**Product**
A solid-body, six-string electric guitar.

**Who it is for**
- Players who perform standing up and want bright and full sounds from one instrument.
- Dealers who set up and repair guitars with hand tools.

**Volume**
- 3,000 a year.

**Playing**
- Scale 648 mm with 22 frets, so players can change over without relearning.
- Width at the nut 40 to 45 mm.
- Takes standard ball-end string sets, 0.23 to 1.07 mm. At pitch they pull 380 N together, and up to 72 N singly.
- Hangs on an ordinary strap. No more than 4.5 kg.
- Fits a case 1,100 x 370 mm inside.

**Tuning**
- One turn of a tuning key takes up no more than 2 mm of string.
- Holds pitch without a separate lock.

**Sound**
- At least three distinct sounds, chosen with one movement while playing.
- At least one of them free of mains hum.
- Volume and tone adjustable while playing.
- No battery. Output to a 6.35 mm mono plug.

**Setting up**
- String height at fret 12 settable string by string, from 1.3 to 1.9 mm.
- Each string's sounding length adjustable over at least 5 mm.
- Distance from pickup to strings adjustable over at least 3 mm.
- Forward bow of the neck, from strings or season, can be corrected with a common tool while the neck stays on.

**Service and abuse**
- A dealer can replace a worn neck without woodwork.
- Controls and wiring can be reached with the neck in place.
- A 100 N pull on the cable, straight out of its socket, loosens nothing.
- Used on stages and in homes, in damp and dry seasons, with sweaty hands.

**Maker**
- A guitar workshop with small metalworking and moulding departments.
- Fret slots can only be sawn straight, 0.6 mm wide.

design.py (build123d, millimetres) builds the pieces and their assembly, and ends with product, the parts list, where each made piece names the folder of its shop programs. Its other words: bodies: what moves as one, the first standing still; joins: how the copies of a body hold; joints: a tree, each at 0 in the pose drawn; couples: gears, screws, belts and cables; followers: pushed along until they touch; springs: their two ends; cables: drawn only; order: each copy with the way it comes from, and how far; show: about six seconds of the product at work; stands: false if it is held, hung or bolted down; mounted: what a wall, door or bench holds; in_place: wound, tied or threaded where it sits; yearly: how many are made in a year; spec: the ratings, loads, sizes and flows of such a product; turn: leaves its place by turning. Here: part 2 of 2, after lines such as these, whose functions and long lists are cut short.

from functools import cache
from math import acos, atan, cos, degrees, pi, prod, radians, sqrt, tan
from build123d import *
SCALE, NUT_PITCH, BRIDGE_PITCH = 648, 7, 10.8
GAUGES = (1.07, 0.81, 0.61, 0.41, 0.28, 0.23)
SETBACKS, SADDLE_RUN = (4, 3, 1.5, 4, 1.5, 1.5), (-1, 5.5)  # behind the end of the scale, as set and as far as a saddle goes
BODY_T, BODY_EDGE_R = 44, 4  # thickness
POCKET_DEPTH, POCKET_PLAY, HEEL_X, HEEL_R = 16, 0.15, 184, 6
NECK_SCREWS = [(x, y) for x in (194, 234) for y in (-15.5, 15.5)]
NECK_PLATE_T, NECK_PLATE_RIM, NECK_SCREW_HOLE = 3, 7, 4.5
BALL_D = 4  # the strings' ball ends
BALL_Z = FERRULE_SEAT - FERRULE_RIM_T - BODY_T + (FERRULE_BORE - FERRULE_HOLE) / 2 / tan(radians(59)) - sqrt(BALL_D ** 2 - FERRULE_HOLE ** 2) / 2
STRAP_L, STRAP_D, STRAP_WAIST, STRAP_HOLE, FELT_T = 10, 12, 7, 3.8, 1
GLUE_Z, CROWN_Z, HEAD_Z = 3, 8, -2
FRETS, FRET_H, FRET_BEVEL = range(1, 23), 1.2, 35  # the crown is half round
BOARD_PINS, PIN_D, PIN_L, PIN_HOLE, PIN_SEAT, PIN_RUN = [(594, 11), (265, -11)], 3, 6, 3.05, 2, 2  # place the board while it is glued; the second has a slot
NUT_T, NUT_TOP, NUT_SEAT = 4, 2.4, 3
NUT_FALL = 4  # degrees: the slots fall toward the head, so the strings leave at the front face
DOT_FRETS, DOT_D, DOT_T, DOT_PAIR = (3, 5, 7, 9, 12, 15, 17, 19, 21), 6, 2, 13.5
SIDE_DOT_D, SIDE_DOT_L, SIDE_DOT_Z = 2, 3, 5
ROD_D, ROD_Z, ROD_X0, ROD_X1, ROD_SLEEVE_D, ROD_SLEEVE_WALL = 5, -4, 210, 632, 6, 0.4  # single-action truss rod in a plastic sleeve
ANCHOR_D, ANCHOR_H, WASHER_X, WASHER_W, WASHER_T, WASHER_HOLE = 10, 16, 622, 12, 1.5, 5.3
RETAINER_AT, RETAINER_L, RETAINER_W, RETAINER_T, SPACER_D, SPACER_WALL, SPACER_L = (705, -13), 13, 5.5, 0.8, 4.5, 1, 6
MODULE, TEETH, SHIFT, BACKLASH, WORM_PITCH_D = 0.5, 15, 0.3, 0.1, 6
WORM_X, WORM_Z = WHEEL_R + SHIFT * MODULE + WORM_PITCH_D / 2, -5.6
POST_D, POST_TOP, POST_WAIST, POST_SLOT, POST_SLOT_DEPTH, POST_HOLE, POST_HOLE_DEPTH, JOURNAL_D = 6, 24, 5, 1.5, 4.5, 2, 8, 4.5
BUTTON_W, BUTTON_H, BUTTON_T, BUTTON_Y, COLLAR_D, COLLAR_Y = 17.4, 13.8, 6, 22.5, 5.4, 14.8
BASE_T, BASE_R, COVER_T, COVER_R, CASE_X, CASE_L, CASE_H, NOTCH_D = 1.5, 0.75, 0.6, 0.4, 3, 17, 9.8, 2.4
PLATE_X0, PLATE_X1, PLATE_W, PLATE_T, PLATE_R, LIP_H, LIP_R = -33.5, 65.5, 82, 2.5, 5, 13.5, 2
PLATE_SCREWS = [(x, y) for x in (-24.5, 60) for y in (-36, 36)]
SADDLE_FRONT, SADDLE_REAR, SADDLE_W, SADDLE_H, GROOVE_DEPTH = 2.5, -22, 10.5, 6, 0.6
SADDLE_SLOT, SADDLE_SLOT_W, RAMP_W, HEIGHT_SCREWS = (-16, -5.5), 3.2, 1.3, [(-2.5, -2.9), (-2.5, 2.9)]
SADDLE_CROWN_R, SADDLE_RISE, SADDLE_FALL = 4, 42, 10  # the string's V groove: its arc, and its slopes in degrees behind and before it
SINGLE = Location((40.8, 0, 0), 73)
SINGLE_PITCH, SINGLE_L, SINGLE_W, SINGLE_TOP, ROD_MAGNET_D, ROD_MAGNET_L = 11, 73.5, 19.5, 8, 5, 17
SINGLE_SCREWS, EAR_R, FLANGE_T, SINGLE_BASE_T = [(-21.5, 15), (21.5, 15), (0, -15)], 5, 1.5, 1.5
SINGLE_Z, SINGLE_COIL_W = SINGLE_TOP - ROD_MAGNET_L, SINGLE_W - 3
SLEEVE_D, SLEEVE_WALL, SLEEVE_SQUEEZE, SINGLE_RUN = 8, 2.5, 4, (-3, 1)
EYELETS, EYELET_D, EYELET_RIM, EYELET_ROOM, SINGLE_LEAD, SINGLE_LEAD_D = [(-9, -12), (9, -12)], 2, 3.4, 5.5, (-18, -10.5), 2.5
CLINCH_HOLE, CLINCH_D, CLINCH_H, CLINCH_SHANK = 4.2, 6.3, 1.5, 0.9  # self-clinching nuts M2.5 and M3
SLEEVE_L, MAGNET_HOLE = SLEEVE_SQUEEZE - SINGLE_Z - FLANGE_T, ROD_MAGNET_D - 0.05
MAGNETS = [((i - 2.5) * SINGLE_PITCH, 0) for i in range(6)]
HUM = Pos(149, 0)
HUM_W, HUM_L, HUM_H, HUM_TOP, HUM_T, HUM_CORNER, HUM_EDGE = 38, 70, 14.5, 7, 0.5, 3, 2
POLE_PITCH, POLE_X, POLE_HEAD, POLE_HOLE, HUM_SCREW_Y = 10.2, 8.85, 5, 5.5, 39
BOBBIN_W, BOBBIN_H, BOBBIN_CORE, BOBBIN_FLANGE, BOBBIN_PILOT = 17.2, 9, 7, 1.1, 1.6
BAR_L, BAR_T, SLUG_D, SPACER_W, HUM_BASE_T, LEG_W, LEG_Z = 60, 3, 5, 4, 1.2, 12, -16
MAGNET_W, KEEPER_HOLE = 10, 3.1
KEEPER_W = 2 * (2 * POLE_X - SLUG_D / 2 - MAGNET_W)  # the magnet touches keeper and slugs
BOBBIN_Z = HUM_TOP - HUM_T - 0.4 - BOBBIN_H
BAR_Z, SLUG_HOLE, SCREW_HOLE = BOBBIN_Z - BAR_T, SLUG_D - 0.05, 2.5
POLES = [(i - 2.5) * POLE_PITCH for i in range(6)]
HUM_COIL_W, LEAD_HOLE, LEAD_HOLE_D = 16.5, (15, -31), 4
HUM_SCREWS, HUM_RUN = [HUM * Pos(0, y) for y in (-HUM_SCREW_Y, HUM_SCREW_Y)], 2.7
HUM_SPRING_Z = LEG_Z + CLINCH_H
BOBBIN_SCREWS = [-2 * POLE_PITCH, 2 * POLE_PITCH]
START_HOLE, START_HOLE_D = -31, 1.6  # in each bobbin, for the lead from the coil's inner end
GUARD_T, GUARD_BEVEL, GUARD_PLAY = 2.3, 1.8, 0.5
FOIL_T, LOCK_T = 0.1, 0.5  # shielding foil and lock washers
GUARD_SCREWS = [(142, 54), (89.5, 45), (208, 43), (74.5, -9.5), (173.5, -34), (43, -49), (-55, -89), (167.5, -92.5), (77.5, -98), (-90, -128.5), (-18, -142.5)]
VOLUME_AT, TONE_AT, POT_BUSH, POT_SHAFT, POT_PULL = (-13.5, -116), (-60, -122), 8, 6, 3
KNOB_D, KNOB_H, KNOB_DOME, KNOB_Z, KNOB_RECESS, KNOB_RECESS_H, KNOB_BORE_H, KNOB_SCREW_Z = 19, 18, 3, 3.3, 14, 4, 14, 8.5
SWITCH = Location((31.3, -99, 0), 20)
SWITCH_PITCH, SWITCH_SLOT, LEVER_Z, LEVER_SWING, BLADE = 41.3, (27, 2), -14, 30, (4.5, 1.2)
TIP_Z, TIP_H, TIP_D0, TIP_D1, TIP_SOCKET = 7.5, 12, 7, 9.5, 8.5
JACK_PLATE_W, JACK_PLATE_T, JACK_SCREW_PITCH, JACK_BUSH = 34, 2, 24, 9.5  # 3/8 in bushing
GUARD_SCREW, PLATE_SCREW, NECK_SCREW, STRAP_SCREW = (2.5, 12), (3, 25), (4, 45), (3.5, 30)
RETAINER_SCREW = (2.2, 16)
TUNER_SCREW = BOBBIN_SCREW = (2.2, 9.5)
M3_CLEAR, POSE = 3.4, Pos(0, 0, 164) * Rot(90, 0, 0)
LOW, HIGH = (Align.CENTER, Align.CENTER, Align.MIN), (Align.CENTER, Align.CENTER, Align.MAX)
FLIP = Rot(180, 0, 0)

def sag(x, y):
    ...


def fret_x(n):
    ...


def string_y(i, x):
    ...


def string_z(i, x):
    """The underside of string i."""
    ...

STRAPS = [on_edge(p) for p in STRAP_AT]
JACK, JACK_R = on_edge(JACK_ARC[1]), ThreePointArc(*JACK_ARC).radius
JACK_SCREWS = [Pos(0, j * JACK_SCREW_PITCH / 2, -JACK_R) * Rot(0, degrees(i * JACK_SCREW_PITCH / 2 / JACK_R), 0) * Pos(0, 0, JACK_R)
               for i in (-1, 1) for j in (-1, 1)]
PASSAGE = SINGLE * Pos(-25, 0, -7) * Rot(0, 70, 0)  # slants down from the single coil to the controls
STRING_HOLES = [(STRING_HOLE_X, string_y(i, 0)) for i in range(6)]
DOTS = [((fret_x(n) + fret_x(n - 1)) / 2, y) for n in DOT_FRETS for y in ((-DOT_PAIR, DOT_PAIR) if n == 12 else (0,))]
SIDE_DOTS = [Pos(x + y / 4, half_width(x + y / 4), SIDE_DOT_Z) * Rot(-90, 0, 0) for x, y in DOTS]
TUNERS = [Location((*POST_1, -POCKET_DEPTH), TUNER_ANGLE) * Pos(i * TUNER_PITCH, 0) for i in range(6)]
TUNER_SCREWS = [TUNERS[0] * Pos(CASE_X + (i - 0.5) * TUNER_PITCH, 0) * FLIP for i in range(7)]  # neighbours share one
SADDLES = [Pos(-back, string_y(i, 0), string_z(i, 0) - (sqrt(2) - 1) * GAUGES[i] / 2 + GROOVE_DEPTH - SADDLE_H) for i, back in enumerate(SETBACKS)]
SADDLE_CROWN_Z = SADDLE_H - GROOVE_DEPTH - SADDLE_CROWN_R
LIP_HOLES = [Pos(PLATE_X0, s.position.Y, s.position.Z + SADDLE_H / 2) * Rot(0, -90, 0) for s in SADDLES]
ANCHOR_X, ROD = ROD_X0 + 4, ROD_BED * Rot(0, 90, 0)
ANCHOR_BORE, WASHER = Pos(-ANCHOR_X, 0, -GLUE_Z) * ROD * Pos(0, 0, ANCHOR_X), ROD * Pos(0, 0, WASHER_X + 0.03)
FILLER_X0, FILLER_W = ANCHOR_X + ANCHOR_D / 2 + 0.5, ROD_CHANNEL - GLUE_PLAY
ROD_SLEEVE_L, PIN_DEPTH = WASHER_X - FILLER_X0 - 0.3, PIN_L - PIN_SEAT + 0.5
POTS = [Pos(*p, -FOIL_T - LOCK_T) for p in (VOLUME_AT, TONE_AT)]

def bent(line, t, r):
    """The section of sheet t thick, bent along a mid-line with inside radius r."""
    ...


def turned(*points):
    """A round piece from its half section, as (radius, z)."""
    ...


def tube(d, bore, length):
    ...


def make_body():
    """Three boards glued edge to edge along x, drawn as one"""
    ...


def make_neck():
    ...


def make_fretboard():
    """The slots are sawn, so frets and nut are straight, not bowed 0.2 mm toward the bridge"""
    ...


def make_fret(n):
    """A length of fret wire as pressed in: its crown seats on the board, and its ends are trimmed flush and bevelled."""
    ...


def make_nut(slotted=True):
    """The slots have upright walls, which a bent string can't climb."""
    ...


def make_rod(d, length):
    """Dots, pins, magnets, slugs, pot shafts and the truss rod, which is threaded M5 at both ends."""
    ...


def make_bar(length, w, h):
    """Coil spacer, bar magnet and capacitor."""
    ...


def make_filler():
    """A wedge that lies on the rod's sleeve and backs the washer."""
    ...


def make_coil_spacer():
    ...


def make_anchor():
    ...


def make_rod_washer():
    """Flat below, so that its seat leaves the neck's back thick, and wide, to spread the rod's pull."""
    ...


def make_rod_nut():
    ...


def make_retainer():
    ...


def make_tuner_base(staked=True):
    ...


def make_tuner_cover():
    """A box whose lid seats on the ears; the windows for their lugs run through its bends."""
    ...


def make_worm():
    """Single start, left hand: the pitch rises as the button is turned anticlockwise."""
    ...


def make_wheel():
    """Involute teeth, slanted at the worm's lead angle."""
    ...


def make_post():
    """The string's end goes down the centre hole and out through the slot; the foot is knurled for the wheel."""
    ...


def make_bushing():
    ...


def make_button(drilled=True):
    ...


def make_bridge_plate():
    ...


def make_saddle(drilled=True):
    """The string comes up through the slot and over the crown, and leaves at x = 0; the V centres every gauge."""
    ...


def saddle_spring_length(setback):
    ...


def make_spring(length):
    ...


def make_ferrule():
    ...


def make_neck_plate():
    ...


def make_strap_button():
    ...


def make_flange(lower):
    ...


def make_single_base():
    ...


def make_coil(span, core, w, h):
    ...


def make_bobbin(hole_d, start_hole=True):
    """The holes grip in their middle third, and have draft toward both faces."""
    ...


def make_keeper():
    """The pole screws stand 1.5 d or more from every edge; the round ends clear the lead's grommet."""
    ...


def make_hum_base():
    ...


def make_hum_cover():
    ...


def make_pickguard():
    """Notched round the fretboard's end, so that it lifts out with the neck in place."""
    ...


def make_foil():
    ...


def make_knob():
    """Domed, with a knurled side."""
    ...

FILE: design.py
def make_tip():
    with BuildPart() as tip:
        add(turned((0, 0), (TIP_D0 / 2, 0), (TIP_D1 / 2, TIP_SOCKET - 2), (TIP_D1 / 2, TIP_SOCKET), (TIP_D1 / 2 - 0.3, TIP_H), (0, TIP_H)))
        fillet(tip.edges().group_by(Axis.Z)[-1], 3)
        Box(BLADE[0] - 0.1, BLADE[1] - 0.1, TIP_SOCKET, align=LOW, mode=Mode.SUBTRACT)
    return tip.part


def make_jack_plate():
    """Rolled to the body's edge."""
    with BuildPart() as plate:
        with Locations(Pos(0, 0, -JACK_R) * Rot(90, 0, 0)):
            Cylinder(JACK_R + JACK_PLATE_T, JACK_PLATE_W)
            Cylinder(JACK_R, JACK_PLATE_W, mode=Mode.SUBTRACT)
        with BuildSketch():
            RectangleRounded(JACK_PLATE_W, JACK_PLATE_W, 4)
            Circle(JACK_BUSH / 2 + 0.25, mode=Mode.SUBTRACT)
        extrude(amount=5, both=True, mode=Mode.INTERSECT)
        with Locations(*[p * Pos(0, 0, JACK_PLATE_T) for p in JACK_SCREWS]):
            CounterSinkHole(1.5, GUARD_SCREW[0], 5, counter_sink_angle=90)
    return plate.part


# Bought parts


def make_screw(d, length, head="pan"):
    r = d / 2
    shape, top = {"wood": ([(r, -r), (d, 0), (0, 0)], 0), "set": ([(r, 0), (0, 0)], 0),
                  "pan": ([(r, 0), (0.94 * d, 0), (0.94 * d, 0.35 * d), (0.55 * d, 0.8 * d), (0, 0.8 * d)], 0.8 * d),
                  "pole": ([(r, 0), (POLE_HEAD / 2, 0), (POLE_HEAD / 2, 1.2), (r, 1.5), (0, 1.5)], 1.5)}[head]
    with BuildPart() as screw:
        add(turned((0, -length), (0.75 * r, -length), (r, 0.4 - length), *shape))
        with BuildSketch(Plane.XY.offset(top)):
            if head == "set":
                RegularPolygon(d / 4, 6, major_radius=False)
            elif head == "pole":
                Rectangle(2 * d, 0.8)
            else:
                Rectangle(d, d / 5)
                Rectangle(d / 5, d)
        extrude(amount=-0.3 * d, mode=Mode.SUBTRACT)
    return screw.part


def make_panel_nut(d):
    with BuildPart() as nut:
        with BuildSketch():
            RegularPolygon(d / 2 + 1.5, 6, major_radius=False)
            Circle(d / 2, mode=Mode.SUBTRACT)
        extrude(amount=2)
    return nut.part


def make_clinch_nut(d):
    return turned((d / 2, -CLINCH_SHANK), (CLINCH_HOLE / 2, -CLINCH_SHANK), (CLINCH_HOLE / 2, 0), (CLINCH_D / 2, 0), (CLINCH_D / 2, CLINCH_H), (d / 2, CLINCH_H))


def make_eyelet():
    """As set, with a rim on each side of the flange."""
    r, rim, t = EYELET_D / 2, EYELET_RIM / 2, 0.25
    return turned((r - t, -t), (rim, -t), (rim, 0), (r, 0), (r, FLANGE_T), (rim, FLANGE_T), (rim, FLANGE_T + t), (r - t, FLANGE_T + t))

def make_grommet():
    r, t = LEAD_HOLE_D / 2, HUM_BASE_T
    return turned((1.25, -0.8), (r + 1, -0.8), (r + 1, 0), (r, 0), (r, t), (r + 1, t), (r + 1, t + 0.8), (1.25, t + 0.8))


POT_LUGS = [(x, 14, -5) for x in (7, 0, -7)]  # anticlockwise end, wiper, clockwise end
PULL_LUGS = [(x, 9, -22) for x in (-3, 3)]
SWITCH_LUGS = [(x, 0, -30) for x in (-10, 0, 10)]  # neck pickup, common, bridge pickup: the wiper swings opposite to the tip
JACK_LUGS = [(x, 0, -20) for x in (-6, 6)]


def make_pot(pull):
    with BuildPart() as pot:
        add(turned((0, -12), (12, -12), (12, -2), (7, -2), (7, 0), (POT_BUSH / 2, 0), (POT_BUSH / 2, 6.5), (POT_SHAFT / 2 + 0.05, 6.5), (POT_SHAFT / 2 + 0.05, -8), (0, -8)))
        if pull:
            with Locations((0, 0, -12)):
                Box(15, 13, 15, align=HIGH)
        with Locations(*[(x, y - 2.5, z) for x, y, z in POT_LUGS + PULL_LUGS * pull]):
            Box(3, 7, 0.5)
    return pot.part


def make_switch():
    with BuildPart() as switch:
        Box(SWITCH_PITCH + 7, 9, 1.5, align=HIGH)
        Box(34, 9, 27, align=HIGH)
        Box(SWITCH_SLOT[0], BLADE[1] + 0.2, 5 - LEVER_Z, align=HIGH, mode=Mode.SUBTRACT)
        with Locations(*SWITCH_LUGS):
            Box(3, 0.5, 6.5)
        with GridLocations(SWITCH_PITCH, 0, 2, 1):
            Hole(1.5)
        with Locations(Pos(0, 0, LEVER_Z) * Rot(90, 0, 0)):
            Hole(1.55)
    return switch.part


def make_lever():
    with BuildPart() as lever:
        Box(*BLADE, TIP_Z + TIP_SOCKET - LEVER_Z, align=LOW)
        Cylinder(1.5, 9, rotation=(90, 0, 0))
    return lever.part


def make_jack():
    with BuildPart() as jack:
        add(turned((3.2, 6), (JACK_BUSH / 2, 6), (JACK_BUSH / 2, 0), (7, 0), (7, -2), (9.5, -2), (9.5, -6), (3.2, -6)))  # for a 6.35 mm plug
        with Locations(*[(x, y, -6) for x, y, _ in JACK_LUGS]):
            Box(0.5, 3, 15, align=HIGH)
        with BuildSketch(Plane.YZ):
            add(bent([(7, -5), (7, -15), (2.4, -20.5), (5, -24)], 0.5, 1))  # tip contact
        extrude(amount=2, both=True)
    return jack.part


if __name__ == "__main__":
    guard_screw = make_screw(*GUARD_SCREW, "wood")
    worms = [t * Pos(WORM_X, 0, WORM_Z) for t in TUNERS]
    coils = [HUM * Location((x, 0, BOBBIN_Z), 90) for x in (-POLE_X, POLE_X)]
    knobs = [Location((*p, KNOB_Z), -90) for p in (VOLUME_AT, TONE_AT)]
    frets = {n: Pos(fret_x(n), 0, CROWN_Z) * make_fret(n) for n in FRETS}
    jack_seat = JACK * Pos(0, 0, -7 ** 2 / (2 * JACK_R) - LOCK_T)

    def many(piece, places):
        return [(p if isinstance(p, Location) else Pos(*p)) * piece for p in places]

    def saddle_springs(setback):
        return many(make_spring(saddle_spring_length(setback)), [h * FLIP * Pos(0, 0, PLATE_T) for h, back in zip(LIP_HOLES, SETBACKS) if back == setback])

    assembly = Compound(children=[
        make_body(),  # Body-1
        make_neck(),  # Neck-1
        make_fretboard(),  # Fretboard-1
        frets[1],  # Fret 1-1
        frets[2],  # Fret 2-1
        frets[3],  # Fret 3-1
        frets[4],  # Fret 4-1
        frets[5],  # Fret 5-1
        frets[6],  # Fret 6-1
        frets[7],  # Fret 7-1
        frets[8],  # Fret 8-1
        frets[9],  # Fret 9-1
        frets[10],  # Fret 10-1
        frets[11],  # Fret 11-1
        frets[12],  # Fret 12-1
        frets[13],  # Fret 13-1
        frets[14],  # Fret 14-1
        frets[15],  # Fret 15-1
        frets[16],  # Fret 16-1
        frets[17],  # Fret 17-1
        frets[18],  # Fret 18-1
        frets[19],  # Fret 19-1
        frets[20],  # Fret 20-1
        frets[21],  # Fret 21-1
        frets[22],  # Fret 22-1
        make_nut(),  # Nut-1
        *many(make_rod(PIN_D, PIN_L), [(*p, GLUE_Z - PIN_DEPTH) for p in BOARD_PINS]),  # Board pin
        *many(make_rod(DOT_D, DOT_T), [(x, y, CROWN_Z - sag(x, y) - DOT_T) for x, y in DOTS]),  # Face dot
        *many(make_rod(SIDE_DOT_D, SIDE_DOT_L), [p * FLIP for p in SIDE_DOTS]),  # Side dot
        ROD * Pos(0, 0, ROD_X0) * make_rod(ROD_D, ROD_X1 - ROD_X0),  # Truss rod-1
        Pos(ANCHOR_X, 0, GLUE_Z) * make_anchor(),  # Rod anchor-1
        ROD * Pos(0, 0, FILLER_X0) * tube(ROD_SLEEVE_D, ROD_SLEEVE_D - 2 * ROD_SLEEVE_WALL, ROD_SLEEVE_L),  # Rod sleeve-1
        WASHER * make_rod_washer(),  # Rod washer-1
        WASHER * Pos(0, 0, WASHER_T) * make_rod_nut(),  # Rod nut-1
        Pos(0, FILLER_W / 2) * Rot(90, 0, 0) * make_filler(),  # Filler strip-1
        *many(make_tuner_base(), TUNERS),  # Tuner base
        *many(make_tuner_cover(), TUNERS),  # Tuner cover
        *many(make_post(), TUNERS),  # Tuner post
        *many(make_wheel(), TUNERS),  # Worm wheel
        *many(make_worm(), [w * Rot(-90, 0, 180) for w in worms]),  # Worm
        *many(make_button(), [w * Pos(0, BUTTON_Y) for w in worms]),  # Tuner button
        *many(make_bushing(), [t * Pos(0, 0, POCKET_DEPTH + HEAD_Z) for t in TUNERS]),  # Tuner bushing
        *many(make_screw(*TUNER_SCREW), [p * Pos(0, 0, BASE_T) for p in TUNER_SCREWS]),  # Tuner screw
        Pos(*RETAINER_AT, HEAD_Z) * tube(SPACER_D, SPACER_D - 2 * SPACER_WALL, SPACER_L),  # Retainer spacer-1
        Pos(*RETAINER_AT, HEAD_Z + SPACER_L) * make_retainer(),  # String retainer-1
        Pos(*RETAINER_AT, HEAD_Z + SPACER_L + RETAINER_T) * make_screw(*RETAINER_SCREW),  # Retainer screw-1
        Pos(0, 0, -BODY_T) * FLIP * make_neck_plate(),  # Neck plate-1
        *many(make_screw(*NECK_SCREW, "wood"), [Pos(*p, -BODY_T - NECK_PLATE_T) * FLIP for p in NECK_SCREWS]),  # Neck screw
        *many(make_ferrule(), [Pos(*p, -BODY_T) * FLIP for p in STRING_HOLES]),  # Ferrule
        *many(Sphere(BALL_D / 2), [(*p, BALL_Z) for p in STRING_HOLES]),  # Ball end
        make_bridge_plate(),  # Bridge plate-1
        *many(make_screw(*PLATE_SCREW, "wood"), [(*p, PLATE_T) for p in PLATE_SCREWS]),  # Bridge screw
        *many(make_saddle(), SADDLES),  # Saddle
        *many(make_screw(3, 16), LIP_HOLES),  # Length screw
        *many(make_screw(3, 8, "set"), [s * Pos(*p, PLATE_T + 8 - s.position.Z) for s in SADDLES for p in HEIGHT_SCREWS]),  # Height screw
        *saddle_springs(SETBACKS[0]),  # Saddle spring short
        *saddle_springs(SETBACKS[1]),  # Saddle spring middle
        *saddle_springs(SETBACKS[2]),  # Saddle spring long
        SINGLE * Pos(0, 0, SINGLE_TOP - FLANGE_T - 0.3) * make_flange(False),  # Upper flange-1
        SINGLE * Pos(0, 0, SINGLE_Z) * make_flange(True),  # Lower flange-1
        *many(make_eyelet(), [SINGLE * Pos(*p, SINGLE_Z) for p in EYELETS]),  # Eyelet
        *many(make_rod(ROD_MAGNET_D, ROD_MAGNET_L), [SINGLE * Pos(*p, SINGLE_Z) for p in MAGNETS]),  # Rod magnet
        SINGLE * Pos(0, 0, SINGLE_Z + FLANGE_T) * make_coil(5 * SINGLE_PITCH, ROD_MAGNET_D, SINGLE_COIL_W, ROD_MAGNET_L - 2 * FLANGE_T - 0.3),  # Bridge pickup coil-1
        SINGLE * Pos(0, 0, SINGLE_Z - SINGLE_BASE_T) * make_single_base(),  # Single coil baseplate-1
        *many(tube(SLEEVE_D, SLEEVE_D - 2 * SLEEVE_WALL, SLEEVE_L), [SINGLE * Pos(*p, SINGLE_Z + FLANGE_T - SLEEVE_SQUEEZE / 2) for p in SINGLE_SCREWS]),  # Rubber sleeve
        *many(make_clinch_nut(3), [SINGLE * Pos(*p, SINGLE_Z - SINGLE_BASE_T) * FLIP for p in SINGLE_SCREWS]),  # Single coil nut
        *many(make_screw(3, 20), [SINGLE * Pos(*p, PLATE_T) for p in SINGLE_SCREWS]),  # Single coil screw
        HUM * make_hum_cover(),  # Humbucker cover-1
        HUM * make_hum_base(),  # Humbucker baseplate-1
        coils[0] * make_bobbin(SLUG_HOLE),  # Slug bobbin-1
        coils[1] * make_bobbin(SCREW_HOLE),  # Screw bobbin-1
        *many(make_coil(5 * POLE_PITCH, BOBBIN_CORE, HUM_COIL_W, BOBBIN_H - 2 * BOBBIN_FLANGE - 0.4), [c * Pos(0, 0, BOBBIN_FLANGE + 0.2) for c in coils]),  # Neck pickup coil
        *many(make_rod(SLUG_D, BOBBIN_H + BAR_T), [HUM * Pos(-POLE_X, y, BAR_Z) for y in POLES]),  # Slug
        *many(make_screw(3, 16, "pole"), [HUM * Pos(POLE_X, y, BOBBIN_Z + BOBBIN_H) for y in POLES]),  # Pole screw
        coils[1] * Pos(0, (KEEPER_W + MAGNET_W) / 2, -BAR_T) * make_bar(BAR_L, MAGNET_W, BAR_T),  # Bar magnet-1
        coils[1] * Pos(0, 0, -BAR_T) * make_keeper(),  # Keeper bar-1
        coils[0] * Pos(0, (SLUG_D + SPACER_W) / 2, -BAR_T) * make_coil_spacer(),  # Coil spacer-1
        *many(make_screw(*BOBBIN_SCREW), [c * Pos(x, 0, -BAR_T - HUM_BASE_T) * FLIP for c in coils for x in BOBBIN_SCREWS]),  # Bobbin screw
        HUM * Pos(*LEAD_HOLE, BAR_Z - HUM_BASE_T) * make_grommet(),  # Lead grommet-1
        *many(make_clinch_nut(2.5), [p * Pos(0, 0, LEG_Z) for p in HUM_SCREWS]),  # Humbucker nut
        *many(make_spring(-HUM_SPRING_Z), [p * Pos(0, 0, HUM_SPRING_Z) for p in HUM_SCREWS]),  # Humbucker spring
        *many(make_screw(2.5, 25), [p * Pos(0, 0, GUARD_T) for p in HUM_SCREWS]),  # Humbucker screw
        make_pickguard(),  # Pickguard-1
        make_foil(),  # Foil-1
        *many(guard_screw, [(*p, GUARD_T) for p in GUARD_SCREWS]),  # Pickguard screw
        POTS[0] * make_pot(False),  # Volume pot-1
        POTS[0] * Pos(0, 0, -8) * make_rod(POT_SHAFT, 25),  # Volume shaft-1
        POTS[1] * make_pot(True),  # Tone pot-1
        POTS[1] * Pos(0, 0, -8) * make_rod(POT_SHAFT, 25),  # Tone shaft-1
        *many(tube(13, POT_BUSH + 0.3, LOCK_T), POTS),  # Pot lock washer
        *many(tube(13, POT_BUSH + 0.3, 0.5), [(*p, GUARD_T) for p in (VOLUME_AT, TONE_AT)]),  # Pot washer
        *many(make_panel_nut(POT_BUSH), [(*p, GUARD_T + 0.5) for p in (VOLUME_AT, TONE_AT)]),  # Pot nut
        *many(make_knob(), knobs),  # Knob
        *many(make_screw(3, 6, "set"), [k * Pos(POT_SHAFT / 2 + 6, 0, KNOB_SCREW_Z) * Rot(0, 90, 0) for k in knobs]),  # Knob screw
        POTS[1] * Pos(12, -2, -19.5) * make_bar(9, 4, 7.5),  # Tone capacitor-1
        SWITCH * Pos(0, 0, -FOIL_T) * make_switch(),  # Selector switch-1
        SWITCH * Pos(0, 0, LEVER_Z - FOIL_T) * make_lever(),  # Selector lever-1
        SWITCH * Pos(0, 0, TIP_Z - FOIL_T) * make_tip(),  # Switch tip-1
        *many(make_screw(3, 6), [SWITCH * Pos(x * SWITCH_PITCH / 2, 0, GUARD_T) for x in (-1, 1)]),  # Switch screw
        JACK * make_jack_plate(),  # Jack plate-1
        jack_seat * tube(14, JACK_BUSH + 0.3, LOCK_T),  # Jack lock washer-1
        jack_seat * make_jack(),  # Output jack-1
        JACK * Pos(0, 0, JACK_PLATE_T) * make_panel_nut(JACK_BUSH),  # Jack nut-1
        *many(guard_screw, [JACK * p * Pos(0, 0, JACK_PLATE_T) for p in JACK_SCREWS]),  # Jack plate screw
        *many(tube(STRAP_D, STRAP_HOLE, FELT_T), [p * Pos(0, 0, -0.2) for p in STRAPS]),  # Felt washer
        *many(make_strap_button(), [p * Pos(0, 0, FELT_T - 0.2) for p in STRAPS]),  # Strap button
        *many(make_screw(*STRAP_SCREW, "wood"), [p * Pos(0, 0, FELT_T - 0.2 + STRAP_L) for p in STRAPS]),  # Strap screw
    ])
    assembly.location = POSE


def point(place, *at):
    return list((POSE * place * Pos(*at or (0, 0, 0))).position)


def way(x, y, z, place=Pos()):
    return list(Vector(point(place, x, y, z)) - Vector(point(place)))


def copies(name, count):
    return [f"{name}-{k}" for k in range(1, count + 1)]


def made(material, finish, *names, **more):
    return {name: {"folder": name.lower().replace(" ", "_"), "material": material, "finish": finish, **more} for name in names}


def bought(name, finish, material, **more):
    return {"bought": name, "finish": finish, "material": material, **more}


def screw(standard, d, length):
    return {"bought": f"{standard} {d}x{length}", "finish": "chrome"}


def thread(male, d, pitch, start, end):
    return {"male": male, "d": d, "pitch": pitch, "from": start, "to": end}


def put(names, x=0, y=0, z=1, travel=40, place=Pos(), **more):
    return {"put": [names] if isinstance(names, str) else names, "from": way(x, y, z, place), "travel": travel, **more}


def joint(name, place, axis=(0, 0, 1), **more):
    return {"name": name, "type": "hinge", "on": "frame", "moves": name, "at": point(place), "axis": way(*axis, place), **more}


def cable(d, finish, *points, on=()):
    """Straight runs through the points, with a small bend at each; on names the bodies of the first points."""
    points, through = [Vector(point(p if isinstance(p, Location) else Pos(*p))) for p in points], []
    bodies = [*on, *["frame"] * len(points)]
    for k, (a, b) in enumerate(zip(points, points[1:])):
        run, ease = (b - a).normalized(), min(d, (b - a).length / 3)
        through += [[bodies[k], list(a + run * ease * (k > 0)), list(run)], [bodies[k + 1], list(b - run * ease * (k < len(points) - 2)), list(run)]]
    return {"d": d, "finish": finish, "through": through}

def string(i):
    """From the ball end through the body, over saddle and nut, round the post, and through its slot into its hole."""
    r, hole, post = GAUGES[i] / 2, STRING_HOLES[i], TUNERS[i] * Pos(0, 0, POST_TOP - POST_SLOT_DEPTH)
    saddle = [SADDLES[i] * Pos(0, 0, SADDLE_CROWN_Z) * Rot(0, -angle, 0) * Pos(0, 0, SADDLE_CROWN_R + sqrt(2) * r) for angle in (36, 18, 0)]
    nut = [(x, string_y(i, x), string_z(i, SCALE) + r - (x - SCALE) * tan(radians(NUT_FALL))) for x in (SCALE, SCALE + NUT_T)]
    retainer = [(RETAINER_AT[0], RETAINER_AT[1] + (4.5 - i) * NUT_PITCH, HEAD_Z + SPACER_L - r)] * (i > 3)
    wound = [post * Rot(0, 0, 45 * k) * Pos(0, -POST_WAIST / 2 - r - 0.3, k / 7 - 1.3) for k in range(15)]
    return cable(GAUGES[i], "steel", (*hole, BALL_Z), (*hole, PLATE_T), *saddle, *nut, *retainer, *wound, post * Pos(0, 0, 0.7), post * Pos(0, 0, -3),
                 on=["frame"] * 2 + [f"saddle {i + 1}"] * 3)


def wire(colour, *points, **more):
    return cable(0.9, f"{colour} plastic", *points, **more)


THREE, SIX, HUM_TURN, SINGLE_TURN = range(1, 4), range(1, 7), 360 * HUM_RUN / 0.45, [-720 * end for end in SINGLE_RUN[::-1]]
SADDLE_SPRINGS = [f"Saddle spring {n}" for n in ("short-1", "middle-1", "long-1", "short-2", "long-2", "long-3")]
VOLUME, TONE = POTS
GROUND, TONE_GROUND = VOLUME * Pos(0, 0, -12), TONE * Pos(-7.5, 0, -16)  # the pots' cases
TRACK, TONE_TRACK = ([pot * Pos(*p) for p in POT_LUGS] for pot in (VOLUME, TONE))
PULL, SELECT, OUT = [TONE * Pos(*p) for p in PULL_LUGS], [SWITCH * Pos(*p) * Pos(0, 0, -2) for p in SWITCH_LUGS], [JACK * Pos(*p) for p in JACK_LUGS]


def on_coil(side, angle, z):
    """A spot on the treble end of one of the humbucker's coils."""
    return HUM * Pos(side * POLE_X, POLES[0], BOBBIN_Z + z) * Rot(0, 0, angle) * Pos(0, -HUM_COIL_W / 2)


def from_start(side):
    """From the inner end of one of the humbucker's coils, down through its bobbin."""
    return [HUM * Pos(side * POLE_X, START_HOLE, BOBBIN_Z + z) for z in (BOBBIN_FLANGE + 0.2, -1)]


def from_outside(start):
    return [start, *[HUM * Pos(LEAD_HOLE[0] + 1.9, LEAD_HOLE[1] - 1.9, BOBBIN_Z + z) for z in (2, -0.8)]]


def neck_lead(colour, k, start, *end):
    """Down through the baseplate, round the height spring and along the channel to the controls."""
    x, y = LEAD_HOLE[0] + k % 2 - 0.5, LEAD_HOLE[1] + k // 2 - 0.5
    inside = [*start, *[HUM * Pos(x, y, z) for z in (BAR_Z + 1.5, -9.5 - k)], HUM * Pos(LEG_W / 2 + 1.3, -HUM_L / 2 - 1.5, -9.5 - k)]
    channel = [(153, -43.5, -6 - k), (140, -44, -6 - k), (56, -87, -6 - k)]
    return wire(colour, *inside, *channel, SWITCH * Pos(15, 8, -20 - k), *end, on=["humbucker"] * len(inside))


def bridge_lead(colour, y, inside, end, on="single coil"):
    """From the single coil's cavity, down the passage to the controls."""
    return wire(colour, *[SINGLE * Pos(*p) for p in inside], PASSAGE * Pos(0, y, -15), PASSAGE * Pos(0, y, -70), end, on=[on] * len(inside))


def from_eyelet(k):
    """Over the flange and down through its lead hole, which takes a pull off the solder."""
    (x, y), top, under = SINGLE_LEAD, SINGLE_Z + FLANGE_T, SINGLE_Z - SINGLE_BASE_T - 1
    past = [(EYELETS[0][0], -SINGLE_COIL_W / 2 - 1, top + 0.6), (EYELETS[1][0] - 3, -SINGLE_COIL_W / 2 - 1, top + 0.6)][:2 * k]
    return [(*EYELETS[k], top + 0.5), *past[::-1], *[(x, y + k - 0.5, z) for z in (top + 0.6, under)], (-SINGLE_L / 2 + 3, 1.3 * k, under)]


product = {
    "name": "Solid-body electric guitar",
    "yearly": 3000,
    "pieces": {
        **made("mahogany", "#ea7e80 paint", "Body"),
        **made("maple", "maple", "Neck", "Filler strip", "Coil spacer"),
        **made("rosewood", "rosewood", "Fretboard"),
        **made("nickel silver", "nickel", "Humbucker cover", "Humbucker baseplate"),
        **made("ABS", "white plastic", "Nut", "Face dot", "Side dot"),
        **made("ABS", "black plastic", "Slug bobbin", "Screw bobbin", "Switch tip"),
        **made("PVC", "black plastic", "Pickguard"),  # three-ply sheet with a white core
        **made("PVC", "black plastic", "Rod sleeve"),
        **made("phenolic laminate", "black plastic", "Upper flange", "Lower flange"),
        **made("mild steel S235", "zinc steel", "Truss rod", "Rod anchor", "Rod washer", "Keeper bar"),
        **made("steel DC01", "chrome", "Bridge plate", "Neck plate", "Jack plate", "String retainer"),
        **made("steel DC01", "nickel", "Tuner base", set=True),
        **made("steel DC01", "nickel", "Tuner cover", "Single coil baseplate"),
        **made("free-cutting steel 11SMnPb30", "nickel", "Worm"),
        **made("brass C360", "brass", "Worm wheel", "Rod nut"),
        **made("brass C360", "chrome", "Tuner post", "Tuner bushing", "Ferrule", "Knob", "Strap button", "Retainer spacer"),
        **made("zinc", "chrome", "Saddle", "Tuner button"),
        # The three saddle springs are one spring at three fitted lengths
        **made("spring steel", "nickel", "Saddle spring short", "Saddle spring middle", "Saddle spring long"),
        **made("spring steel", "steel", "Humbucker spring"),
        **made("rubber", "black rubber", "Rubber sleeve"),
        **made("felt", "white felt", "Felt washer"),
        "Pickguard screw": screw("WOOD", *GUARD_SCREW), "Jack plate screw": screw("WOOD", *GUARD_SCREW), "Bridge screw": screw("WOOD", *PLATE_SCREW),
        "Neck screw": screw("WOOD", *NECK_SCREW), "Strap screw": screw("WOOD", *STRAP_SCREW), "Retainer screw": screw("TAPPING", *RETAINER_SCREW),
        "Tuner screw": screw("TAPPING", *TUNER_SCREW), "Bobbin screw": screw("TAPPING", *BOBBIN_SCREW),
        "Length screw": screw("ISO7045", "M3", 16), "Single coil screw": screw("ISO7045", "M3", 20), "Switch screw": screw("ISO7045", "M3", 6),
        "Humbucker screw": screw("ISO7045", "M2.5", 25), "Height screw": screw("ISO4026", "M3", 8), "Knob screw": screw("ISO4026", "M3", 6),
        "Board pin": {"bought": f"ISO2338 {PIN_D}x{PIN_L}"}, "Humbucker nut": {"bought": "CLINCH M2.5"}, "Single coil nut": {"bought": "CLINCH M3"},
        # The frets are one bought wire, cut off the coil as each is pressed in; dressing them is left off
        **{f"Fret {n}": bought("medium fret wire, 2.4 x 1.2 crown, barbed tang for a 0.6 slot", "nickel", "nickel silver") for n in FRETS},
        "Eyelet": bought("brass solder eyelet 2 x 3", "brass", "brass", set=True),
        "Lead grommet": bought("rubber grommet for a 4 mm hole, bore 2.5", "black rubber", "rubber"),
        "Pot lock washer": bought("toothed lock washer 8.3 x 13 x 0.5", "zinc steel", "steel"),
        "Jack lock washer": bought("toothed lock washer 9.8 x 14 x 0.5", "zinc steel", "steel"),
        "Slug": {"bought": "ISO2338 5x12"},
        "Ball end": bought("steel guitar string with 4 mm ball end, set of 0.009 to 0.042 in", "brass", "brass"),
        "Pole screw": bought("slotted pole screw M3 x 16", "nickel", "steel", threads=[thread(True, 3, -0.5, [0, 0, 0], [0, 0, -16])]),
        "Rod magnet": bought("alnico 5 rod magnet 5 x 17", "steel", "alnico", grams=2.4),
        "Bar magnet": bought("alnico 2 bar magnet 60 x 10 x 3", "steel", "alnico", grams=13),
        # Only the coils' wire is bought: the maker winds them and dips the pickups in wax
        "Bridge pickup coil": bought("enamelled copper wire 0.063 mm, 8500 turns, 7 kOhm, taped", "black tape", "copper", grams=35),
        "Neck pickup coil": bought("enamelled copper wire 0.063 mm, 5000 turns, 4 kOhm", "copper", "copper", grams=19),
        "Foil": bought("self-adhesive aluminium shielding foil 0.1 mm", "aluminium", "aluminium"),  # bought on the roll and trimmed in place
        "Volume pot": bought("potentiometer 500k log, 24 mm", "zinc steel", "steel", grams=18, threads=[thread(True, POT_BUSH, 0.75, [0, 0, 0], [0, 0, 6.5])]),
        "Volume shaft": bought("potentiometer 500k log, 24 mm", "brass", "brass"),
        "Tone pot": bought("push-pull potentiometer 500k log with switch", "zinc steel", "steel", grams=24, threads=[thread(True, POT_BUSH, 0.75, [0, 0, 0], [0, 0, 6.5])]),
        "Tone shaft": bought("push-pull potentiometer 500k log with switch", "brass", "brass"),
        "Pot washer": bought("panel washer 8.3 x 13 x 0.5", "zinc steel", "steel"),
        "Pot nut": bought("panel nut M8 x 0.75", "zinc steel", "steel", threads=[thread(False, POT_BUSH, 0.75, [0, 0, 0], [0, 0, 2])]),
        "Tone capacitor": bought("film capacitor 22 nF 100 V", "orange plastic", "plastic", grams=1),
        "Selector switch": bought("3-way lever switch with detent", "zinc steel", "steel", grams=25,
                                  threads=[thread(False, 3, 0.5, [x * SWITCH_PITCH / 2, 0, 0], [x * SWITCH_PITCH / 2, 0, -1.5]) for x in (-1, 1)]),
        "Selector lever": bought("3-way lever switch with detent", "steel", "steel"),
        "Output jack": bought("6.35 mm mono jack socket", "nickel", "steel", grams=10, threads=[thread(True, JACK_BUSH, 0.8, [0, 0, 0], [0, 0, 6])]),
        "Jack nut": bought("panel nut 3/8-32", "nickel", "steel", threads=[thread(False, JACK_BUSH, 0.8, [0, 0, 0], [0, 0, 2])]),
    },
    "bodies": {
        "frame": ["Body-1"],
        **{f"key {k}": [f"Worm-{k}", f"Tuner button-{k}"] for k in SIX},
        **{f"post {k}": [f"Tuner post-{k}", f"Worm wheel-{k}"] for k in SIX},
        **{f"saddle {k}": [f"Saddle-{k}", f"Height screw-{2 * k - 1}", f"Height screw-{2 * k}"] for k in SIX},
        **{f"length screw {k}": [f"Length screw-{k}"] for k in SIX},
        "humbucker": ["Humbucker baseplate-1", "Humbucker cover-1", "Slug bobbin-1", "Screw bobbin-1", "Bar magnet-1", "Keeper bar-1", "Coil spacer-1",
                      *copies("Neck pickup coil", 2), *copies("Slug", 6), *copies("Pole screw", 6), *copies("Bobbin screw", 4),
                      *copies("Humbucker nut", 2), "Lead grommet-1"],
        "single coil": ["Single coil baseplate-1", "Lower flange-1", "Upper flange-1", "Bridge pickup coil-1", *copies("Rod magnet", 6),
                        *copies("Single coil nut", 3), *copies("Eyelet", 2)],
        **{f"single coil screw {k}": [f"Single coil screw-{k}"] for k in THREE},
        **{f"pickup screw {k}": [f"Humbucker screw-{k}"] for k in (1, 2)},
        "rod nut": ["Rod nut-1"],
        "volume": ["Volume shaft-1", "Knob-1", "Knob screw-1"],
        "tone": ["Tone shaft-1", "Knob-2", "Knob screw-2"],
        "selector": ["Selector lever-1", "Switch tip-1"],
    },
    "joins": [
        ["Fretboard-1", "Neck-1", "glue"], ["Filler strip-1", "Neck-1", "glue"], ["Nut-1", "Fretboard-1", "glue"],
        *[[pin, "Neck-1", "glue"] for pin in copies("Board pin", 2)],
        *[[f"Fret {n}-1", "Fretboard-1", "glue"] for n in FRETS],  # pressed home on their barbs, with glue in the slot
        # The dots, the board's edges and the floors of the nut's slots are dressed by hand afterward
        *[[dot, "Fretboard-1", "glue"] for dot in copies("Face dot", 10) + copies("Side dot", 10)],
        *[[f"{a}-{k}", f"{b}-{k}", "press"] for k in SIX for a, b in (("Tuner button", "Worm"), ("Worm wheel", "Tuner post"))],
        *[[f"Tuner base-{k}", f"Tuner cover-{k}", "stake"] for k in SIX], *[[eyelet, "Lower flange-1", "stake"] for eyelet in copies("Eyelet", 2)],
        # The slugs are a light push fit, kept in by cover and magnet; the rod magnets are also locked with lacquer
        *[[f"{a}-{k}", f"{b}-1", "press"] for k in SIX for a, b in (("Tuner bushing", "Neck"), ("Ferrule", "Body"), ("Slug", "Slug bobbin"),
                                                                    ("Rod magnet", "Lower flange"), ("Rod magnet", "Upper flange"))],
        ["Single coil baseplate-1", "Lower flange-1", "glue"], ["Bridge pickup coil-1", "Rod magnet-1", "tie"],
        ["Neck pickup coil-1", "Slug bobbin-1", "tie"], ["Neck pickup coil-2", "Screw bobbin-1", "tie"],
        ["Humbucker cover-1", "Humbucker baseplate-1", "solder"],  # no seam: one spot at the middle of each long side
        ["Tone capacitor-1", "Tone pot-1", "solder"],
        ["Bar magnet-1", "Keeper bar-1", "magnet"], ["Coil spacer-1", "Humbucker baseplate-1", "glue"],
        ["Truss rod-1", "Rod anchor-1", "glue"],  # thread lock, so that the rod doesn't turn with its nut
        # The nuts are clinched: the sheet flows into a groove in their shanks
        *[[nut, "Humbucker baseplate-1", "press"] for nut in copies("Humbucker nut", 2)],
        *[[nut, "Single coil baseplate-1", "press"] for nut in copies("Single coil nut", 3)],
        ["Foil-1", "Pickguard-1", "glue"],
        ["Switch tip-1", "Selector lever-1", "press"],  # onto the blade's barbs, which are left off
    ],
    "joints": [
        *[joint(f"key {k}", t * Pos(WORM_X, 0, WORM_Z), (0, 1, 0)) for k, t in zip(SIX, TUNERS)],
        *[joint(f"post {k}", t) for k, t in zip(SIX, TUNERS)],
        *[joint(f"saddle {k}", p, type="slide", range=[end - back for end in SADDLE_RUN]) for k, p, back in zip(SIX, LIP_HOLES, SETBACKS)],
        # No stop ends a length or pickup screw's range: turned on, it unscrews. The ranges are those in which the springs press
        *[joint(f"length screw {k}", p, type="screw", on=f"saddle {k}", pitch=0.5, range=[(back - end) * 720 for end in SADDLE_RUN[::-1]])
          for k, p, back in zip(SIX, LIP_HOLES, SETBACKS)],
        joint("humbucker", HUM, type="slide", range=[-HUM_RUN, HUM_RUN]),
        *[joint(f"pickup screw {k}", p, type="screw", on="humbucker", pitch=0.45, range=[-HUM_TURN, HUM_TURN], after={f"pickup screw {3 - k}": first})
          for k, p, first in zip((1, 2), HUM_SCREWS, (HUM_TURN, -HUM_TURN))],
        joint("single coil", SINGLE, type="slide", range=list(SINGLE_RUN)),
        *[joint(f"single coil screw {k}", SINGLE * Pos(*p), type="screw", on="single coil", pitch=0.5, range=SINGLE_TURN,
                after={f"single coil screw {j}": SINGLE_TURN[j > 1] for j in THREE if j != k}) for k, p in zip(THREE, SINGLE_SCREWS)],
        joint("rod nut", WASHER, type="screw", pitch=0.8, range=[0, 3960], comes_out=True),
        joint("volume", VOLUME, range=[-150, 150], holds_by=["Volume shaft-1", "Volume pot-1"]),
        joint("tone", TONE, type="turn-slide", range={"slide": [0, POT_PULL], "turn": [-150, 150]}, holds_by=["Tone shaft-1", "Tone pot-1"]),
        joint("selector", SWITCH * Pos(0, 0, LEVER_Z - FOIL_T), (0, 1, 0), range=[-LEVER_SWING, LEVER_SWING], holds_by=["Selector lever-1", "Selector switch-1"]),
    ],
    "couples": [{"follows": f"post {k}", "drive": f"key {k}", "ratio": 1 / TEETH, "between": [f"Worm wheel-{k}", f"Worm-{k}"]} for k in SIX],
    "followers": [{"joint": f"saddle {k}", "between": [f"Length screw-{k}", "Bridge plate-1"], "toward": -1} for k in SIX]
    + [{"joint": "humbucker", "between": ["Humbucker screw-1", "Pickguard-1"], "toward": -1},
       {"joint": "single coil", "between": ["Single coil screw-1", "Bridge plate-1"], "toward": -1}],
    "springs": [{"copy": name, "from": ["frame", point(LIP_HOLES[i], 0, 0, -PLATE_T)], "to": [f"saddle {i + 1}", point(SADDLES[i], SADDLE_REAR, 0, SADDLE_H / 2)]}
                for i, name in enumerate(SADDLE_SPRINGS)]
    + [{"copy": f"Humbucker spring-{k}", "from": ["frame", point(p)], "to": ["humbucker", point(p, 0, 0, HUM_SPRING_Z)]} for k, p in zip((1, 2), HUM_SCREWS)]
    + [{"copy": f"Rubber sleeve-{k}", "from": ["frame", point(SINGLE, *p, 0)], "to": ["single coil", point(SINGLE, *p, SINGLE_Z + FLANGE_T)]}
       for k, p in zip(THREE, SINGLE_SCREWS)],
    "cables": [  # the wires' slack, which lets pickguard and jack be lifted, is left off
        *[string(i) for i in range(6)],
        wire("red", on_coil(-1, 50, 4), on_coil(1, -50, 4), on=["humbucker"] * 2),  # puts the two coils in series
        neck_lead("white", 0, from_start(-1), *[SELECT[0] * Pos(0, 6, z) for z in (12, 4)], SELECT[0]),
        neck_lead("black", 1, from_start(1), (5, -98, -22), GROUND),
        neck_lead("red", 2, from_outside(on_coil(1, 40, 5)), (5, -98, -24), (-40, -112, -24), PULL[1]),  # the coils' junction
        neck_lead("grey", 3, from_outside(HUM * Pos(HUM_W / 2 - HUM_T, LEAD_HOLE[1], BOBBIN_Z + 3)), (5, -98, -26), GROUND),  # cover and baseplate
        *[cable(0.1, "copper", *[SINGLE * Pos(x, at, SINGLE_Z + FLANGE_T + 0.3) for at in (-SINGLE_COIL_W / 2, y)], on=["single coil"] * 2)
          for x, y in EYELETS],  # the winding's finish, and its start, which comes out along the flange: soldered into the eyelets
        bridge_lead("yellow", 0, from_eyelet(0), SELECT[2]),
        bridge_lead("black", 1.3, from_eyelet(1), GROUND),
        bridge_lead("black", -1.3, [(-SINGLE_L / 2 - 1.5, -1.3, 0), (-SINGLE_L / 2 - 0.5, -1.3, SINGLE_Z + 2)], GROUND, on="frame"),  # pinched under the bridge plate: earths the strings
        wire("white", SELECT[1], SWITCH * Pos(-15, 8, -30), VOLUME * Pos(-3, 15.5, -14), TRACK[2]),
        wire("white", TRACK[2], VOLUME * Pos(-10, 13, -9), TONE * Pos(2, 16.5, -9), TONE_TRACK[1]),
        wire("black", TRACK[0], VOLUME * Pos(7, 13, -13), GROUND),
        wire("black", GROUND, (-20, -122, -30), (-66, -124, -30), TONE * Pos(-9, 0, -28), TONE_GROUND),
        wire("black", PULL[0], TONE * Pos(-9, 8, -20), TONE_GROUND),
        wire("white", TRACK[1], VOLUME * Pos(0, 14, -18), (-40, -130, -24), (-62, -133, -24), OUT[1]),
        wire("black", TONE_GROUND, OUT[0]),
        cable(0.6, "tin", TONE_TRACK[0], TONE * Pos(14, 8, -10), TONE * Pos(15, -2, -12)),  # the capacitor's two leads
        cable(0.6, "tin", TONE * Pos(14, -4, -16), TONE * Pos(11, -6, -16), TONE * Pos(7.5, -5.5, -16)),
    ],
    "order": [
        {"group": "neck", "steps": [
            {"put": ["Neck-1"]},
            {"group": "truss rod", "steps": [{"put": ["Truss rod-1"]}, put("Rod anchor-1", z=-1, place=ROD), put("Rod sleeve-1", travel=420, place=ROD),
                                             put("Rod washer-1", place=ROD), put("Rod nut-1", place=ROD)]},
            put("@truss rod"), put("Filler strip-1"), put(copies("Board pin", 2)), put("Fretboard-1"), put(copies("Face dot", 10)), put(copies("Side dot", 10), 0, 1, 0),
            put([f"Fret {n}-1" for n in FRETS]), put("Nut-1"), put(copies("Tuner bushing", 6)),
            *[step for k, t in zip(SIX, TUNERS) for step in (
                {"group": f"key {k}", "steps": [{"put": [f"Worm-{k}"]}, put(f"Tuner button-{k}", 0, 1, 0, place=t)]},
                {"group": f"tuner {k}", "steps": [{"put": [f"Tuner base-{k}"]}, put(f"Tuner post-{k}"), put(f"Worm wheel-{k}", z=-1),
                                                  put(f"@key {k}", z=-1), put(f"Tuner cover-{k}", z=-1)]},  # lithium grease on worm, shoulders and journal before the cover
                put(f"@tuner {k}", z=-1))],
            put(copies("Tuner screw", 7), z=-1), put("Retainer spacer-1"), put("String retainer-1"), put("Retainer screw-1")]},
        {"group": "single coil base", "steps": [{"put": ["Single coil baseplate-1"]}, put(copies("Single coil nut", 3), z=-1)]},
        {"group": "single coil", "steps": [
            {"put": ["Lower flange-1"]}, put(copies("Eyelet", 2)), put(copies("Rod magnet", 6)), put("Upper flange-1"), {"put": ["Bridge pickup coil-1"], "in_place": "wound"},
            put("@single coil base", z=-1), put(copies("Rubber sleeve", 3))]},
        {"group": "bridge", "steps": [
            {"put": ["Bridge plate-1"]}, put("@single coil", z=-1), put(copies("Single coil screw", 3)),
            put(SADDLE_SPRINGS),
            put(copies("Saddle", 6)), put(copies("Length screw", 6), -1, 0, 0), put(copies("Height screw", 12))]},
        {"group": "slug coil", "steps": [{"put": ["Slug bobbin-1"]}, {"put": ["Neck pickup coil-1"], "in_place": "wound"}, put(copies("Slug", 6))]},
        {"group": "screw coil", "steps": [{"put": ["Screw bobbin-1"]}, {"put": ["Neck pickup coil-2"], "in_place": "wound"}, put(copies("Pole screw", 6))]},
        {"group": "humbucker", "steps": [
            {"put": ["Humbucker baseplate-1"]}, put(copies("Humbucker nut", 2)), put("Lead grommet-1"),
            put("Bar magnet-1"), put(["Keeper bar-1", "Coil spacer-1"]), put("@slug coil"), put("@screw coil"),
            put(copies("Bobbin screw", 4), z=-1), put("Humbucker cover-1"), put(copies("Humbucker spring", 2))]},
        {"group": "pickguard", "steps": [
            {"put": ["Pickguard-1"]}, put("Foil-1", z=-1), put("@humbucker", z=-1), put(copies("Humbucker screw", 2)),
            put(copies("Pot lock washer", 2), z=-1), put(["Volume pot-1", "Volume shaft-1"], z=-1), put(["Tone pot-1", "Tone shaft-1"], z=-1),
            put(copies("Pot washer", 2)), put(copies("Pot nut", 2)),
            put(["Selector switch-1", "Selector lever-1"], z=-1), put(copies("Switch screw", 2)), put("Tone capacitor-1", 1, 0, 0, 10)]},
        {"group": "jack", "steps": [{"put": ["Output jack-1"]}, *[put(name, place=JACK) for name in ("Jack lock washer-1", "Jack plate-1", "Jack nut-1")]]},

        {"put": ["Body-1"]}, put(copies("Ferrule", 6), z=-1), put("@bridge"), put(copies("Bridge screw", 4)), put("@jack", place=JACK),
        *[put(f"Jack plate screw-{k + 1}", place=JACK * p) for k, p in enumerate(JACK_SCREWS)],
        put("@neck", travel=60), put("Neck plate-1", z=-1), put(copies("Neck screw", 4), z=-1, travel=60), put("@pickguard", travel=60), put(copies("Pickguard screw", 11)),
        put(copies("Knob", 2)), put(copies("Knob screw", 2), 0, -1, 0, 10), put("Switch tip-1"),
        *[put(f"{name}-{k + 1}", place=p) for k, p in enumerate(STRAPS) for name in ("Felt washer", "Strap button", "Strap screw")],
        put(copies("Ball end", 6), z=-1),  # stringing; each wire is soldered as its parts go in
    ],
    "show": [
        {"move": {f"key {k}": 720 for k in SIX}, "seconds": 2},
        {"move": {"selector": LEVER_SWING, "volume": 150}, "seconds": 1.2},
        {"move": {"selector": -LEVER_SWING, "tone.turn": -150}, "seconds": 1.2},
        {"move": {"tone.slide": POT_PULL}, "seconds": 0.6},
        {"move": {"selector": 0, "volume": 0, "tone.turn": 0, "tone.slide": 0}, "seconds": 1},
    ],
    "spec": {
        "size": [989, None, 328], "grams": 3900,
        "loads": [{"on": "Neck-1", "newtons": 380, "way": way(-1, 0, 0), "at": point(Pos(SCALE, 0, string_z(2, SCALE)))}],  # the strings' pull
        "work": [{"drive": "key 1", "by": "finger", "out": "post 1", "travel": 360 / TEETH, "newtons": 200}],  # N mm: a string of 72 N on the post's waist
    },
    "stands": False,
    "mounted": copies("Strap button", 2),  # it hangs on the player's strap, and is bolted to nothing
}
